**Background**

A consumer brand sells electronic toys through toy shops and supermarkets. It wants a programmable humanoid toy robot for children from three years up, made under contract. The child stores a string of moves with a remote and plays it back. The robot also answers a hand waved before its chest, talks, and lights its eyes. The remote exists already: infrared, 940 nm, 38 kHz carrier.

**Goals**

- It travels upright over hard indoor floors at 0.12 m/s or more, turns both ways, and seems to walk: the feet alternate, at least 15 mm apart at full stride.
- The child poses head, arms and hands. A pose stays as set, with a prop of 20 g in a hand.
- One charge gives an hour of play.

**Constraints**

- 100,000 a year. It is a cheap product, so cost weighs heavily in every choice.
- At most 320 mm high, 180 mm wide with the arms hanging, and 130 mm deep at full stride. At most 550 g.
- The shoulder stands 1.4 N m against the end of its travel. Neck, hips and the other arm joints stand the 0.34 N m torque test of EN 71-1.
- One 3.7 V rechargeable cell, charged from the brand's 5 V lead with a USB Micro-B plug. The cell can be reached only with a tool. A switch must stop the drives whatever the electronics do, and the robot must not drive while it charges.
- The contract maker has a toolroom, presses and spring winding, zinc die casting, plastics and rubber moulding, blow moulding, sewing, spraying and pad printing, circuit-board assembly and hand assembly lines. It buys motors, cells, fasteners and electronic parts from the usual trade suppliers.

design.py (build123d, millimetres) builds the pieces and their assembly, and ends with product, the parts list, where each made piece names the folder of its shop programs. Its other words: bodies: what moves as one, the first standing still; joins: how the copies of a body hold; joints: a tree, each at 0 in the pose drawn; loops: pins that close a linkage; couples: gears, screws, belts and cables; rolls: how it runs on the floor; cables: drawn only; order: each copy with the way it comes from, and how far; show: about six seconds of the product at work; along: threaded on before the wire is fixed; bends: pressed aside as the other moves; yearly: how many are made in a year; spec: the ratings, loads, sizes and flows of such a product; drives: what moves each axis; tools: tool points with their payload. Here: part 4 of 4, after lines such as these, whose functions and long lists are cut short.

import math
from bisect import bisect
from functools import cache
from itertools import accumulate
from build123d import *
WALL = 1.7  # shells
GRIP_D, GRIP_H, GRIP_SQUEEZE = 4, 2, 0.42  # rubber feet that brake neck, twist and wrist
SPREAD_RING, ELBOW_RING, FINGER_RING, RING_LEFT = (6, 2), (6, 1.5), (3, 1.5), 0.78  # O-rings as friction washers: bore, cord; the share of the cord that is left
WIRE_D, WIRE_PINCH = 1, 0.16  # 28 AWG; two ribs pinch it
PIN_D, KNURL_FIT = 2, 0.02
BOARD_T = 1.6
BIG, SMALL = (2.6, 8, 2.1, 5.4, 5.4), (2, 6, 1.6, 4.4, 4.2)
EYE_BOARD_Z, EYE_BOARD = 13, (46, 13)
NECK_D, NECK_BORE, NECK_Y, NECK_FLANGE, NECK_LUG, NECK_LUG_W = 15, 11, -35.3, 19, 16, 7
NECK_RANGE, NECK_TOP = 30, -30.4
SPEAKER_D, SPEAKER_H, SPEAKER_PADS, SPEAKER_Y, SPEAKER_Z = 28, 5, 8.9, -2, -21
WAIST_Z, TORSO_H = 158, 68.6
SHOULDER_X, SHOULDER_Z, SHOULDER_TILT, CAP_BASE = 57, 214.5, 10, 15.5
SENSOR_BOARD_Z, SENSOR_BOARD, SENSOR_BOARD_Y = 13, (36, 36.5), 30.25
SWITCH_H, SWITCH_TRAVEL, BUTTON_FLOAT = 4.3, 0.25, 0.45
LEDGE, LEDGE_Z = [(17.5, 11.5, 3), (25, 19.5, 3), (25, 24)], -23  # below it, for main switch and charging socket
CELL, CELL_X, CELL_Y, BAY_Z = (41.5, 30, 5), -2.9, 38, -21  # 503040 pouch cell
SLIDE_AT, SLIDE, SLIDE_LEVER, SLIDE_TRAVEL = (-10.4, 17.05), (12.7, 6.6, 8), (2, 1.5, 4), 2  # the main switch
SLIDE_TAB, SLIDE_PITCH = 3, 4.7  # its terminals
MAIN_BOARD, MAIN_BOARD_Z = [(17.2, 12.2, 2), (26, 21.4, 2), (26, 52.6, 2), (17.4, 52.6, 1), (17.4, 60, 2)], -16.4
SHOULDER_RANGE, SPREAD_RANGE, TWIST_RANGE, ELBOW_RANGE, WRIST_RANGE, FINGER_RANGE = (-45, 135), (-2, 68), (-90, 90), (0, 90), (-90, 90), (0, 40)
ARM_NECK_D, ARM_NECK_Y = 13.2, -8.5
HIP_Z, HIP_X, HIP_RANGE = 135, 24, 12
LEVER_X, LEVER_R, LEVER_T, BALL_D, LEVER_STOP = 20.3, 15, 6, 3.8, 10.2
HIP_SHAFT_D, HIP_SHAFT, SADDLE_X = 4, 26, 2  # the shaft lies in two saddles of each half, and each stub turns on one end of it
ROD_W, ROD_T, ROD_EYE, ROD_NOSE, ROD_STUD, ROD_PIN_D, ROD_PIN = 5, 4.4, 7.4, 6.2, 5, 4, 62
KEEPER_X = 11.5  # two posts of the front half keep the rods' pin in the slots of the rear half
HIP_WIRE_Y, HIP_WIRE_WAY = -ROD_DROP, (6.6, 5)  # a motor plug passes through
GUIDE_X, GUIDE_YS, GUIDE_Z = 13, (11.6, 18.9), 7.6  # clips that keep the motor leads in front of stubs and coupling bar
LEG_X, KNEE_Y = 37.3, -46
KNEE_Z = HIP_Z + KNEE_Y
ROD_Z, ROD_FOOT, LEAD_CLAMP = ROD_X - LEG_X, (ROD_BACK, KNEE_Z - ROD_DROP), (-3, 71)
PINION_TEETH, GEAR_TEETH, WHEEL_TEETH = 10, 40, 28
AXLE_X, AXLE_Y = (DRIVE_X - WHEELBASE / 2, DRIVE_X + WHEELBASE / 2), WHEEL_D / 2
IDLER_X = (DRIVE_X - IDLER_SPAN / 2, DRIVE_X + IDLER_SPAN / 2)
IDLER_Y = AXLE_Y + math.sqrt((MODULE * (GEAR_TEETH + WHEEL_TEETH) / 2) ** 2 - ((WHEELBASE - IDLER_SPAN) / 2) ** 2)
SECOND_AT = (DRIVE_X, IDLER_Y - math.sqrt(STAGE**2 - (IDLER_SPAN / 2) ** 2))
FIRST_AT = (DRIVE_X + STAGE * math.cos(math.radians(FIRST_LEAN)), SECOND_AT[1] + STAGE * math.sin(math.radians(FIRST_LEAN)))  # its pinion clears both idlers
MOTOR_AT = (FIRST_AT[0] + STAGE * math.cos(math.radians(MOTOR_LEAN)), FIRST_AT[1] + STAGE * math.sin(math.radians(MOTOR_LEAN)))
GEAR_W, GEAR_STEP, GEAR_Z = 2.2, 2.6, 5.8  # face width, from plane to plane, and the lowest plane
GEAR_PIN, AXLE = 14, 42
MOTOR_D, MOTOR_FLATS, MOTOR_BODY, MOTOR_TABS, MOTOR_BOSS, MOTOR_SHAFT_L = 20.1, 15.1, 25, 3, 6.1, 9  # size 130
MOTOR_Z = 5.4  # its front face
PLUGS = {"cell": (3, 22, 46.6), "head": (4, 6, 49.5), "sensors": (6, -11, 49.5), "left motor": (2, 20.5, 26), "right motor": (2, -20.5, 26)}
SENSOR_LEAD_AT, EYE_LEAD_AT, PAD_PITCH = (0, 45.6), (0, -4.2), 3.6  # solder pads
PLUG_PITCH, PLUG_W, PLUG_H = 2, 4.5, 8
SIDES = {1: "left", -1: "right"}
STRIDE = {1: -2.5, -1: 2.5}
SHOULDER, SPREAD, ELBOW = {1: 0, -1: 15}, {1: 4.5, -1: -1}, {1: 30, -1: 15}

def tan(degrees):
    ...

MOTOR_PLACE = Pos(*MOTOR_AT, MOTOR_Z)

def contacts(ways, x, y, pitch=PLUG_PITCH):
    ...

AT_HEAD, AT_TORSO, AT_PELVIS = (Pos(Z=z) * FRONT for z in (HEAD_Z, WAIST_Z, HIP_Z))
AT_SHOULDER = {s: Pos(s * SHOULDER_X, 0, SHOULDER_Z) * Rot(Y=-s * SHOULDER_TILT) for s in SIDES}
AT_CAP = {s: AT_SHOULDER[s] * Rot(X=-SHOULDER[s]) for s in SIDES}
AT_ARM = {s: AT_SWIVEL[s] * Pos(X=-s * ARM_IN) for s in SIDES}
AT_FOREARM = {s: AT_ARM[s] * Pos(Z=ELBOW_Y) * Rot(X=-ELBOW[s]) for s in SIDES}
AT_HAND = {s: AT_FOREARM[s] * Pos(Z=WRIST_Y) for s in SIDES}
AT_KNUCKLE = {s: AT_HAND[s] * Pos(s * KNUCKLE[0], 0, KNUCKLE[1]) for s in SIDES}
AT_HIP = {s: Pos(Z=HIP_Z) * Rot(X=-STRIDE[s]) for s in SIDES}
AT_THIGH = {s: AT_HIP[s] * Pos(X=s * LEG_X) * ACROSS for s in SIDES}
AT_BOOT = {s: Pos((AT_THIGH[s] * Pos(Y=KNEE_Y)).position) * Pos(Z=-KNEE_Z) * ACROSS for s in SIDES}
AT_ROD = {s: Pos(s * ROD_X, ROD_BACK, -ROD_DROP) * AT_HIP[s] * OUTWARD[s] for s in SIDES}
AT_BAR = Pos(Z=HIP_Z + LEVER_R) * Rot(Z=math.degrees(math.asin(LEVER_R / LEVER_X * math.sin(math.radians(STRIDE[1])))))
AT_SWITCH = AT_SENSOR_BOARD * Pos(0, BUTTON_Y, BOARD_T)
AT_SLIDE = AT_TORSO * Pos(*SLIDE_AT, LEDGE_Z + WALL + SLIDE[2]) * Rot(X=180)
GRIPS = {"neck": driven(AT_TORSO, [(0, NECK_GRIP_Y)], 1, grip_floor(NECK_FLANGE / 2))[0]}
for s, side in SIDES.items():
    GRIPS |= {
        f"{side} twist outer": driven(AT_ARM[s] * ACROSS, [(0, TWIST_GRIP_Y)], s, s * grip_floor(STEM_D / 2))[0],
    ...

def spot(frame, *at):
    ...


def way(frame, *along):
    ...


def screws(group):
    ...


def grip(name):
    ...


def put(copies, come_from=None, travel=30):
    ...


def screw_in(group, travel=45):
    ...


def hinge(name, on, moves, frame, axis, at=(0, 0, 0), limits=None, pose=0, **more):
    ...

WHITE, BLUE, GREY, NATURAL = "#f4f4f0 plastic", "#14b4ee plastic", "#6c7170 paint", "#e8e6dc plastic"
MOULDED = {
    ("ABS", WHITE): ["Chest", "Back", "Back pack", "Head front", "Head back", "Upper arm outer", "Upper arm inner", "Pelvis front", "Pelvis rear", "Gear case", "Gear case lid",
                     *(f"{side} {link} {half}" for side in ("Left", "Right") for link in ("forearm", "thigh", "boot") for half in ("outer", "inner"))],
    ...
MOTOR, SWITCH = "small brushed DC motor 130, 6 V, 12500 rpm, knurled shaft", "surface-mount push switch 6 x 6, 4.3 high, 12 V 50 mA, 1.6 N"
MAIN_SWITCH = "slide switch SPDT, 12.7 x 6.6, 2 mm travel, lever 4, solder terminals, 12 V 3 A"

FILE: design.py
pieces = {name: {"folder": name.lower().replace(" ", "_"), "material": material, "finish": finish} for (material, finish), names in MOULDED.items() for name in names}
pieces["Detent strip"]["flexible"] = True
pieces |= {name: {"folder": name.lower().replace(" ", "_"), "material": "FR4", "finish": "green"} for name in ("Main board", "Sensor board", "Eye board")}
pieces |= {name: {"bought": f"knurled steel axle {d} x {length}", "material": "steel", "finish": "zinc steel", "grams": round(0.00617 * d * d * length, 2)}
           for name, d, length in (("Gear pin", PIN_D, GEAR_PIN), ("Axle", PIN_D, AXLE))}
pieces |= {name: {"bought": "ORING {}x{}".format(*size)} for name, size in (("Spread ring", SPREAD_RING), ("Elbow ring", ELBOW_RING), ("Finger ring", FINGER_RING))}
pieces |= {name: {"bought": f"JST PH plug and socket, {ways} ways, 2 A", "material": "PA6", "finish": NATURAL, "grams": 0.1 * ways} for name, ways in (("Motor plug", 2), ("Cell plug", 3), ("Head plug", 4), ("Sensor plug", 6))}
pieces |= {
    "Hip shaft": {"bought": f"ISO2338 {HIP_SHAFT_D}x{HIP_SHAFT}"},
    "Rod pin": {"bought": f"plain steel axle {ROD_PIN_D} x {ROD_PIN}", "material": "steel", "finish": "zinc steel", "grams": 6.1},
    "Screw": {"bought": "TAPPING {}x{}".format(*BIG)},
    "Small screw": {"bought": "TAPPING {}x{}".format(*SMALL)},
    "Friction pad": {"bought": f"FOOT {GRIP_D}x{GRIP_H}"},
    "Motor": {"bought": MOTOR, "material": "steel", "finish": "zinc steel", "grams": 16.6},
    "Motor shaft": {"bought": MOTOR, "material": "steel", "finish": "steel", "grams": 0.27},
    "Switch": {"bought": SWITCH, "material": "PA6", "finish": "black plastic", "grams": 0.25},
    "Switch plunger": {"bought": SWITCH, "material": "acetal (POM)", "finish": "grey plastic", "grams": 0.03},
    "Speaker": {"bought": "film-cone loudspeaker, 28 across, 8 ohm, 0.5 W", "material": "zinc steel", "finish": "zinc steel", "grams": 5.5},
    "Cell": {"bought": "lithium polymer pouch cell 503040, 3.7 V, 600 mAh, 3 C, with protection board and 10 k thermistor", "material": "foil pouch, lithium polymer", "finish": "silver foil", "grams": 13},
    "Charge socket": {"bought": "USB Micro-B socket, upright, through-hole, 5 V 1.8 A", "material": "steel", "finish": "zinc steel", "grams": 0.35},
    "Main switch": {"bought": MAIN_SWITCH, "material": "steel", "finish": "zinc steel", "grams": 1.3},
    "Main switch lever": {"bought": MAIN_SWITCH, "material": "acetal (POM)", "finish": "black plastic", "grams": 0.03},
    "Emitter": {"bought": "infrared emitting diode, 5 mm, 940 nm, 100 mA", "material": "epoxy", "finish": "#101216 translucent plastic", "grams": 0.3},
    "Receiver": {"bought": "infrared receiver TSOP38238, 38 kHz, 2.5 to 5.5 V", "material": "epoxy", "finish": "black plastic", "grams": 0.3},
}

TOY_TORQUE = 0.34  # N m, the torque test of EN 71-1
ARM_TORQUE = 1.4  # N m: 15 N on the hand, against the shoulder's stop
WORLD, FORWARD, BEHIND, ABOVE = Location(), (0, -1, 0), (0, 1, 0), (0, 0, 1)
FRONT_PLUGS, REAR_PLUGS = ["Motor plug-1", "Motor plug-2", "Head plug-1", "Sensor plug-1"], ["Cell plug-1", "Charge socket-1"]
OPTICS = ["Emitter-1", "Emitter-2", "Receiver-1"]
bodies = {
    "torso": ["Chest-1"],
    "head": ["Head front-1", "Head back-1", "Ear-1", "Ear-2", "Crown-1", "Eye-1", "Eye-2", "Mouth-1", "Eye board-1", "Speaker-1", *screws("head"), *screws("eye board")],
    "button": ["Power button-1", "Switch plunger-1"],  # the button only rests on the plunger
    "main switch": ["Main switch lever-1"],
    "coupling bar": ["Coupling bar-1"],
}
joins = [
    *([plate, shell, "glue"] for plate, shell in (("Chest plate-1", "Chest-1"), ("Collar-1", "Chest-1"), ("Belt front-1", "Pelvis front-1"), ("Belt rear-1", "Pelvis rear-1"), ("Mouth-1", "Head front-1"))),
    ["Speaker-1", "Head back-1", "glue"],
    ["Cell-1", "Back-1", "glue"],  # double-sided tape, from which the cell peels off
    ["Main switch-1", "Back-1", "glue"],
    [grip("neck"), "Chest-1", "glue"],  # the rubber feet are self-adhesive
    *([part, "Sensor board-1", "solder"] for part in ("Switch-1", *OPTICS)),
    *([socket, "Main board-1", "solder"] for socket in FRONT_PLUGS + REAR_PLUGS),
]
joints = [
    hinge("neck", "torso", "head", WORLD, ABOVE, (0, 0, WAIST_Z + TORSO_H - 2), (-NECK_RANGE, NECK_RANGE), holds_by=[grip("neck"), "Head front-1"]),
    {"name": "button", "type": "slide", "on": "torso", "moves": "button", "at": spot(AT_SWITCH, 0, 0, SWITCH_H), "axis": list(BEHIND), "range": [0, SWITCH_TRAVEL]},
    {"name": "main switch", "type": "slide", "on": "torso", "moves": "main switch", "at": spot(AT_SLIDE, -SLIDE_TRAVEL / 2, 0, SLIDE[2]), "axis": [1, 0, 0], "range": [0, SLIDE_TRAVEL]},
    hinge("coupling bar", "torso", "coupling bar", AT_BAR, ABOVE),
]
loops, couples, drives, limb_steps = [], [], [], []
for k, (s, side) in enumerate(SIDES.items(), 1):
    own, out = lambda piece: f"{side.title()} {piece}-1", (s, 0, 0)
    upper_outer, upper_inner, case, swivel = f"Upper arm outer-{k}", f"Upper arm inner-{k}", f"Gear case-{k}", f"Arm swivel-{k}"
    pins, axles = [f"Gear pin-{k + n}" for n in (0, 2, 4, 6)], [f"Axle-{k + n}" for n in (0, 2)]
    bodies |= {
        f"{side} shoulder": [own("cap front"), own("cap rear"), f"Click wheel-{k}", f"Spread ring-{k}", *screws(f"{side} cap")],
        f"{side} swivel": [swivel],
        f"{side} upper arm": [upper_outer, upper_inner, grip(f"{side} twist outer"), grip(f"{side} twist inner"), *screws(f"{side} upper arm")],
        f"{side} forearm": [own("forearm outer"), own("forearm inner"), f"Elbow ring-{k}", grip(f"{side} wrist"), *screws(f"{side} forearm")],
        f"{side} hand": [own("hand front"), own("hand rear"), *screws(f"{side} hand")],
        f"{side} fingers": [f"Fingers-{k}", f"Finger ring-{k}"],
        f"{side} thigh": [own("thigh outer"), own("thigh inner"), own("thigh panel"), f"Hip stub-{k}", *screws(f"{side} thigh"), *screws(f"{side} hip")],
        f"{side} rod": [f"Leg rod-{k}"],
        f"{side} boot": [own("boot outer"), own("boot inner"), own("toe outer"), own("toe inner"), case, f"Gear case lid-{k}", f"Motor-{k}", *pins, *axles, *screws(f"{side} boot"), *screws(f"{side} heel"), *screws(f"{side} drive")],
    }
    joins += [[own(plate), own(shell), "glue"] for plate, shell in (("thigh panel", "thigh outer"), ("toe outer", "boot outer"), ("toe inner", "boot inner"))]
    joins += [[f"Motor-{k}", case, "snap"], [f"Pinion-{k}", f"Motor shaft-{k}", "press"], *([pin, case, "press"] for pin in pins + axles)]
    joins += [[f"Tyre-{k + n}", f"Wheel-{k + n}", "press"] for n in (0, 2)]  # stretched on
    gripped = {f"{side} twist outer": upper_outer, f"{side} twist inner": upper_inner, f"{side} wrist": own("forearm outer")}
    joins += [[grip(name), shell, "glue"] for name, shell in gripped.items()]
    spread = {f"{side} spread": 25}  # a hanging hand would meet the thigh
    joints += [
        hinge(f"{side} shoulder", "torso", f"{side} shoulder", AT_SHOULDER[s], (-1, 0, 0), (-s * (CAP_BASE + 2), 0, 0), SHOULDER_RANGE, SHOULDER[s], holds_by=[f"Detent strip-{k}", f"Click wheel-{k}"], after=spread),
        hinge(f"{side} spread", f"{side} shoulder", f"{side} swivel", AT_CAP[s], (0, -s, 0), limits=SPREAD_RANGE, pose=SPREAD[s], holds_by=[f"Spread ring-{k}", swivel]),
        hinge(f"{side} twist", f"{side} swivel", f"{side} upper arm", AT_ARM[s], (0, 0, s), (0, 0, ARM_NECK_Y - 2), TWIST_RANGE, holds_by=[grip(f"{side} twist outer"), swivel], after={f"{side} spread": 45}),
        hinge(f"{side} elbow", f"{side} upper arm", f"{side} forearm", AT_FOREARM[s], (-1, 0, 0), limits=ELBOW_RANGE, pose=ELBOW[s], holds_by=[f"Elbow ring-{k}", upper_outer], after=spread),
        hinge(f"{side} wrist", f"{side} forearm", f"{side} hand", AT_HAND[s], (0, 0, s), (0, 0, 1), WRIST_RANGE, holds_by=[grip(f"{side} wrist"), own("hand front")], after=spread),
        hinge(f"{side} fingers", f"{side} hand", f"{side} fingers", AT_KNUCKLE[s], (0, -s, 0), limits=FINGER_RANGE, holds_by=[f"Finger ring-{k}", own("hand front" if s > 0 else "hand rear")]),
        hinge(f"{side} hip", "torso", f"{side} thigh", AT_HIP[s], (-1, 0, 0), (s * (HIP_X - 1), 0, 0), (-HIP_RANGE, HIP_RANGE), STRIDE[s], holds_by="load"),  # free: the driven boots swing the legs
        hinge(f"{side} knee", f"{side} thigh", f"{side} boot", AT_BOOT[s], (0, 0, 1), (0, KNEE_Z, 0)),
        hinge(f"{side} rod", "torso", f"{side} rod", AT_ROD[s], (0, 0, -s)),
    ]
    loops += [
        {"between": [f"{side} rod", f"{side} boot"], "at": spot(AT_ROD[s], 0, KNEE_Y, -ROD_T), "axis": [1, 0, 0]},
        {"between": ["coupling bar", f"{side} thigh"], "type": "slot", "at": spot(AT_HIP[s], s * LEVER_X, 0, LEVER_R), "axis": way(AT_BAR, s * LEVER_X, 0, LEVER_R), "along": way(AT_BAR, s * LEVER_R, 0, -LEVER_X)},  # a ball in a fork, which sinks as it moves out
    ]
    # The gear train: body, copies, place, the body that it meshes with, that body's gear, turns for one of that body
    train = [
        ("front wheel", [f"Wheel-{k}", f"Tyre-{k}"], (AXLE_X[0], AXLE_Y, 0), None, None, None),
        ("front idler", [f"Idler-{k}"], (IDLER_X[0], IDLER_Y, GEAR_Z + 1), "front wheel", f"Wheel-{k}", WHEEL_TEETH / GEAR_TEETH),
        ("second gear", [f"Double gear-{k + 2}"], (*SECOND_AT, GEAR_Z + 2), "front idler", f"Idler-{k}", GEAR_TEETH / PINION_TEETH),
        ("rear idler", [f"Idler-{k + 2}"], (IDLER_X[1], IDLER_Y, GEAR_Z + 1), "second gear", f"Double gear-{k + 2}", PINION_TEETH / GEAR_TEETH),
        ("rear wheel", [f"Wheel-{k + 2}", f"Tyre-{k + 2}"], (AXLE_X[1], AXLE_Y, 0), "rear idler", f"Idler-{k + 2}", GEAR_TEETH / WHEEL_TEETH),
        ("first gear", [f"Double gear-{k}"], (*FIRST_AT, GEAR_Z + 5), "second gear", f"Double gear-{k + 2}", GEAR_TEETH / PINION_TEETH),
        ("rotor", [f"Pinion-{k}", f"Motor shaft-{k}"], (*MOTOR_AT, MOTOR_Z), "first gear", f"Double gear-{k}", GEAR_TEETH / PINION_TEETH),
    ]
    for name, copies, at, mate, gear, ratio in train:
        bodies[f"{side} {name}"] = copies
        joints.append(hinge(f"{side} {name}", f"{side} boot", f"{side} {name}", AT_BOOT[s], (0, 0, 1), at))
        if mate:
            couples.append({"follows": f"{side} {name}", "drive": f"{side} {mate}", "ratio": -ratio, "between": [copies[0], gear]})
    # 44.8 to 1. On 3.7 V, behind its fuse, the motor idles at 7700 rpm and stalls at 0.002 N m; the greased train passes 70% on, and gives 0.02 N m at 117 rpm
    drives.append({"joint": f"{side} front wheel", "by": [f"Motor-{k}", f"Motor shaft-{k}"], "rated": 0.02, "peak": 0.063, "speed": 700})
    gears_in, cap_front = (1, 0, 0), way(AT_CAP[s], *FORWARD)
    limb_steps += [
        *({"group": f"{side} wheel {n}", "steps": [put(f"Wheel-{k + n}"), put(f"Tyre-{k + n}", (-1, 0, 0), 12)]} for n in (0, 2)),
        {"group": f"{side} drive", "steps": [
            put(case), put(pins, gears_in, 16), put(axles, gears_in, 45), put([f"Motor-{k}", f"Motor shaft-{k}"], (-1, 0, 0), 40), put(f"Pinion-{k}", gears_in, 8), *(put(f"@{side} wheel {n}", gears_in) for n in (0, 2)),
            put([f"Idler-{k}", f"Idler-{k + 2}"], gears_in, 18), put(f"Double gear-{k + 2}", gears_in, 18), put(f"Double gear-{k}", gears_in, 18), put(f"Gear case lid-{k}", gears_in, 18), screw_in(f"{side} drive", 15)]},
        {"group": f"{side} thigh", "steps": [
            put(own("thigh inner")), put(f"Hip stub-{k}", (-s, 0, 0), 10), screw_in(f"{side} hip", 20), put(f"Leg rod-{k}", out), put(own("thigh outer"), out), screw_in(f"{side} thigh"), put(own("thigh panel"), out, 20)]},
        {"group": f"{side} leg", "steps": [
            put(own("boot inner")), put(f"@{side} drive", out, 45), put(f"@{side} thigh", out, 45), put(own("boot outer"), out, 45), screw_in(f"{side} boot"), screw_in(f"{side} heel"),
            put(own("toe outer"), out, 40), put(own("toe inner"), (-s, 0, 0), 40)]},
        *({"group": f"{name} half", "steps": [put(shell), put(grip(name), way(GRIPS[name], 0, 0, -1), 12)]} for name, shell in gripped.items()),
        {"group": f"{side} fingers", "steps": [put(f"Fingers-{k}"), put(f"Finger ring-{k}", way(AT_HAND[s], 0, -s, 0), 8)]},
        {"group": f"{side} hand", "steps": [put(own("hand rear")), put(f"@{side} fingers", way(AT_HAND[s], *FORWARD)), put(own("hand front"), way(AT_HAND[s], *FORWARD)), screw_in(f"{side} hand", 25)]},
        {"group": f"{side} upper arm", "steps": [put(f"@{side} twist inner half"), put(swivel, way(AT_ARM[s], *out), 20), put(f"@{side} twist outer half", way(AT_ARM[s], *out), 20), screw_in(f"{side} upper arm", 25)]},
        {"group": f"{side} arm", "steps": [
            put(own("forearm inner")), put(f"@{side} upper arm", way(AT_ARM[s], *out)), put(f"@{side} hand", way(AT_ARM[s], *out)), put(f"Elbow ring-{k}", way(AT_ARM[s], *out), 12),
            put(f"@{side} wrist half", way(AT_ARM[s], *out)), screw_in(f"{side} forearm", 25),
            put(f"Spread ring-{k}", cap_front, 12), put(own("cap front"), cap_front), put(f"Click wheel-{k}", way(AT_CAP[s], *BEHIND)), put(own("cap rear"), way(AT_CAP[s], *BEHIND)), screw_in(f"{side} cap", 25)]},
    ]
order = [
    *limb_steps,
    # The legs lie in a nest and are joined in the open; their leads are clipped into the front half before the pelvis closes round them
    {"group": "lower body", "steps": [
        put("@left leg"), put("Hip shaft-1", (-1, 0, 0), 20), put("Rod pin-1", (-1, 0, 0), 12), put("@right leg", (-1, 0, 0), 20), put("Coupling bar-1", ABOVE, 10),
        put("Pelvis front-1", FORWARD, 45), put("Pelvis rear-1", BEHIND, 45), screw_in("pelvis"), put("Belt front-1", FORWARD), put("Belt rear-1", BEHIND)]},
    {"group": "head back", "steps": [put("Head back-1"), put("Speaker-1", FORWARD)]},
    {"group": "head", "steps": [
        put("Head front-1"), put("Mouth-1", BEHIND), put(["Eye-1", "Eye-2"], BEHIND), put("Eye board-1", BEHIND), screw_in("eye board"),
        put(["Ear-1", "Ear-2", "Crown-1"], BEHIND), put("@head back", BEHIND), screw_in("head")]},
    {"group": "sensor board", "steps": [put("Sensor board-1"), put(["Switch-1", "Switch plunger-1"], FORWARD, 8), put(OPTICS, FORWARD, 8)]},
    {"group": "main board", "steps": [put("Main board-1"), put(FRONT_PLUGS, FORWARD, 10), put(REAR_PLUGS, BEHIND, 10)]},
    {"group": "back", "steps": [put("Back-1"), put("@main board", FORWARD), screw_in("main board"), put(["Main switch-1", "Main switch lever-1"], FORWARD, 20)]},
    put("Chest-1"), put("Chest plate-1", FORWARD), put("Collar-1", FORWARD), put(grip("neck"), BEHIND, 20), put("Sensor window-1", BEHIND, 35), put("Sensor shade-1", BEHIND, 35), put("Power button-1", BEHIND, 35),
    put("@sensor board", BEHIND), screw_in("sensor board"),
    put(["Detent strip-1", "Detent strip-2"], BEHIND), put("@left arm", BEHIND, 70), put("@right arm", BEHIND, 70), put("@head", BEHIND, 40), put("@lower body", BEHIND, 70),
    # The four leads are long enough to be plugged in while the back is held 60 off; their loops fold down as it closes
    put("@back", BEHIND, 60), screw_in("torso"), put("Cell-1", BEHIND, 15), put("Back pack-1", BEHIND, 15), screw_in("pack", 15),
]


def on(body, frame, *points):
    return [(body, (frame * Pos(*p)).position) for p in points]


def wire(colour, *stretches):
    """A run through corners on the bodies that it passes, each as round as its neighbours allow."""
    owners, points = zip(*(point for stretch in stretches for point in stretch))
    legs = [b - a for a, b in zip(points, points[1:])]
    sharp = [0, *(tan(a.get_angle(b) / 2) for a, b in zip(legs, legs[1:])), 0]
    room = [(leg.length - 0.6) / (a + b) for leg, a, b in zip(legs, sharp, sharp[1:])]
    through = [(owners[0], points[0], legs[0])]
    for k in range(1, len(legs)):
        reach = sharp[k] * min(room[k - 1], room[k], 12 * WIRE_D)
        through += [(owners[k], points[k] + leg.normalized() * (way * reach), leg) for way, leg in ((-1, legs[k - 1]), (1, legs[k]))]
    through.append((owners[-1], points[-1], legs[-1]))
    return {"d": WIRE_D, "finish": f"{colour} plastic", "through": [[body, [round(v, 2) for v in at], [round(v, 3) for v in leg.normalized()]] for body, at, leg in through]}


# Rails: the cell gives 3.7 V and 1.8 A through its protection, the cell plug and a resettable fuse (holds 0.75 A, trips at 1.5) to a 4 A latch transistor. The latch feeds the motor driver, the amplifier,
#   the eyes and a 3.0 V, 250 mA regulator for controller, speech memory, sensors and the driver's logic. The USB socket's 5 V feeds the charger, 360 mA, through a resettable fuse of 0.5 A and past a clamp diode.
# Switches: the main switch in the back lies between the cell's fuse and the latch, and cuts the drives and all else whatever the electronics do. With it on, the chest button wakes the robot, and asks the controller to drop the latch.
# Motors: 0.55 A stalled, each on one 1.5 A bridge of the MX1508 behind a resettable fuse of its own (holds 0.25 A, trips at 0.5), by its 2 A plug and two wires through spine, hip, thigh and knee.
#   No brakes or encoders. The bridges ramp up and down over 0.15 s, 1 m/s2, so that the wheels stay on the floor, and stay open while the charger is plugged in.
#   To walk, one boot runs at full speed and the other at 0.7 of it; they change roles every 0.8 s.
# Speaker: PAM8302 amplifier; eyes: a transistor; both by the head plug and four wires through the neck.
# Infrared emitters, receiver and button: controller pins, by the sensor plug and six wires.
PLUG_TOP, cables = MAIN_BOARD_Z + BOARD_T + PLUG_H, []
for s, side in SIDES.items():
    for n, colour, (x, y) in zip((-1, 1), ("red", "black"), contacts(*PLUGS[f"{side} motor"])):
        e, tab = n * 0.6, -MOTOR_BODY - MOTOR_TABS / 2
        cables.append(wire(
            colour,
            on("torso", AT_TORSO, (x, y, PLUG_TOP), (x, y, -2.5), (x + s * 2, 48, -2.5), (x + s * 2, 48, 8), (x + s * 2, 24, 8), (s * (GUIDE_X + 2), 11, GUIDE_Z - 4 + e)),
            on("torso", AT_PELVIS, *((s * GUIDE_X, y, GUIDE_Z + e) for y in (GUIDE_YS[1], HIP_WIRE_Y + 5)), (s * (KEEPER_X + 3.8), HIP_WIRE_Y - e, e)),
            on(f"{side} thigh", AT_THIGH[s], (-e, HIP_WIRE_Y - e, -s * 5), (3 - e, -24, e), (1.5, KNEE_Y + 9, e), (6.4, KNEE_Y, e)),
            on(f"{side} boot", AT_BOOT[s], *((LEAD_CLAMP[0] + e, LEAD_CLAMP[1] + y, 0) for y in (5, -4)), (2 + e, 59, -5 + e)),
            on(f"{side} boot", AT_BOOT[s] * MOTOR_PLACE, (n * 5, 13.5, tab + 9), (n * MOTOR_D / 3, 8.5, tab), (n * MOTOR_D / 3, 1, tab)),
        ))
for n, (colour, (x, y)) in enumerate(zip(("red", "blue", "yellow", "green"), contacts(*PLUGS["head"]))):
    e, eye, speaker = (n - 1.5) * 1.2, contacts(2, *EYE_LEAD_AT, PAD_PITCH)[n % 2], ((n - 2.5) * 2.7, SPEAKER_Y - SPEAKER_PADS)
    end = [(*eye, 2), (*eye, EYE_BOARD_Z)] if n < 2 else [(*speaker, -2), (*speaker, SPEAKER_Z + 3.7)]
    loop = [(x, y, PLUG_TOP), (x, y, -3), (x, 12, -3), (x, 12, 4.5), (e, 52, 4.5)]
    cables.append(wire(colour, on("torso", AT_TORSO, *loop), on("head", AT_HEAD, (e, NECK_Y - 3, 0), (e, -23, 0), *end)))

for colour, (x, y), solder in zip(("red", "black", "yellow", "green", "white", "blue"), contacts(*PLUGS["sensors"]), contacts(6, *SENSOR_LEAD_AT, PAD_PITCH)):
    loop = [(x, y, PLUG_TOP), (x, y, -3), (x + 4, 12, -3), (x + 4, 12, 8.5), (*solder, 8.5), (*solder, SENSOR_BOARD_Z)]
    cables.append(wire(colour, on("torso", AT_TORSO, *loop)))
for colour, (x, y) in zip(("red", "white"), contacts(3, *SLIDE_AT, SLIDE_PITCH)[1:]):
    tip = LEDGE_Z + WALL + SLIDE[2] + SLIDE_TAB
    cables.append(wire(colour, on("torso", AT_TORSO, (x, y, tip), (x, y, tip + 3.9), (x, y + 6.75, tip + 3.9), (x, y + 6.75, MAIN_BOARD_Z + BOARD_T))))
for n, (colour, (y, x)) in enumerate(zip(("white", "black", "red"), contacts(PLUGS["cell"][0], *PLUGS["cell"][:0:-1])), -1):
    tab, over = CELL_X + 2.25 - CELL[0] / 2 + 1.2 * n, BAY_Z - CELL[2] - 2.4
    cables.append(wire(colour, on("torso", AT_TORSO, (x, y, MAIN_BOARD_Z - PLUG_H), (x, y, over), (tab + 9, y + 2, over), (tab, y - 2, over + 1), (tab, CELL_Y - 2, BAY_Z - CELL[2] + 0.7))))

product = {
    "name": "Programmable humanoid toy robot",
    "yearly": 100000,
    "pieces": pieces,
    "bodies": bodies,
    "joins": joins,
    "joints": joints,
    "loops": loops,
    "couples": couples,
    "drives": drives,
    "bends": [[f"Detent strip-{k}", f"Click wheel-{k}"] for k in (1, 2)],
    "rolls": {"along": list(FORWARD), "wheels": [[f"{side} {end} wheel", f"Tyre-{k + n}"] for k, side in enumerate(SIDES.values(), 1) for n, end in ((0, "front"), (2, "rear"))]},
    "tools": [{"on": f"Fingers-{k}", "at": spot(AT_HAND[s], -s * 7, 0, -17), "payload_kg": 0.02} for k, s in enumerate(SIDES, 1)],
    "cables": cables,
    "order": order,
    "show": [
        # Head and arms have no drives: the child poses them by hand, and they stay as set
        {"move": {"left spread": 25, "right spread": 30}, "seconds": 0.5},
        {"move": {"neck": 25, "left shoulder": 120, "right shoulder": 45, "left elbow": 45, "right elbow": 60, "left fingers": 35, "right fingers": 35}, "seconds": 1},
        {"move": {"neck": -15, "left twist": 45, "right twist": 40, "left wrist": 70, "right wrist": -70}, "seconds": 0.7},
        {"move": {"main switch": SLIDE_TRAVEL, "button": SWITCH_TRAVEL}, "seconds": 0.3},
        {"move": {"button": 0}, "light": True, "seconds": 0.3},
        {"move": {"left hip": 14, "roll": 30}, "seconds": 0.6},
        {"move": {"left hip": -9, "roll": 70}, "seconds": 0.6},
        {"move": {"left hip": 14, "roll": 110}, "seconds": 0.6},
        {"move": {"left hip": 0, "roll": 135}, "seconds": 0.5},
        {"move": {"roll": 0}, "seconds": 1.2},
    ],
    "spec": {
        "grams": 435,
        "size": [161, None, 290], "volts": 3.7, "run_hours": 1,
        "loads": [{"joint": "left shoulder", "newton_metres": ARM_TORQUE},
                  *({"joint": joint, "newton_metres": TOY_TORQUE} for joint in ("neck", *(f"left {name}" for name in ("spread", "twist", "elbow", "wrist", "fingers", "hip"))))],
    },
}
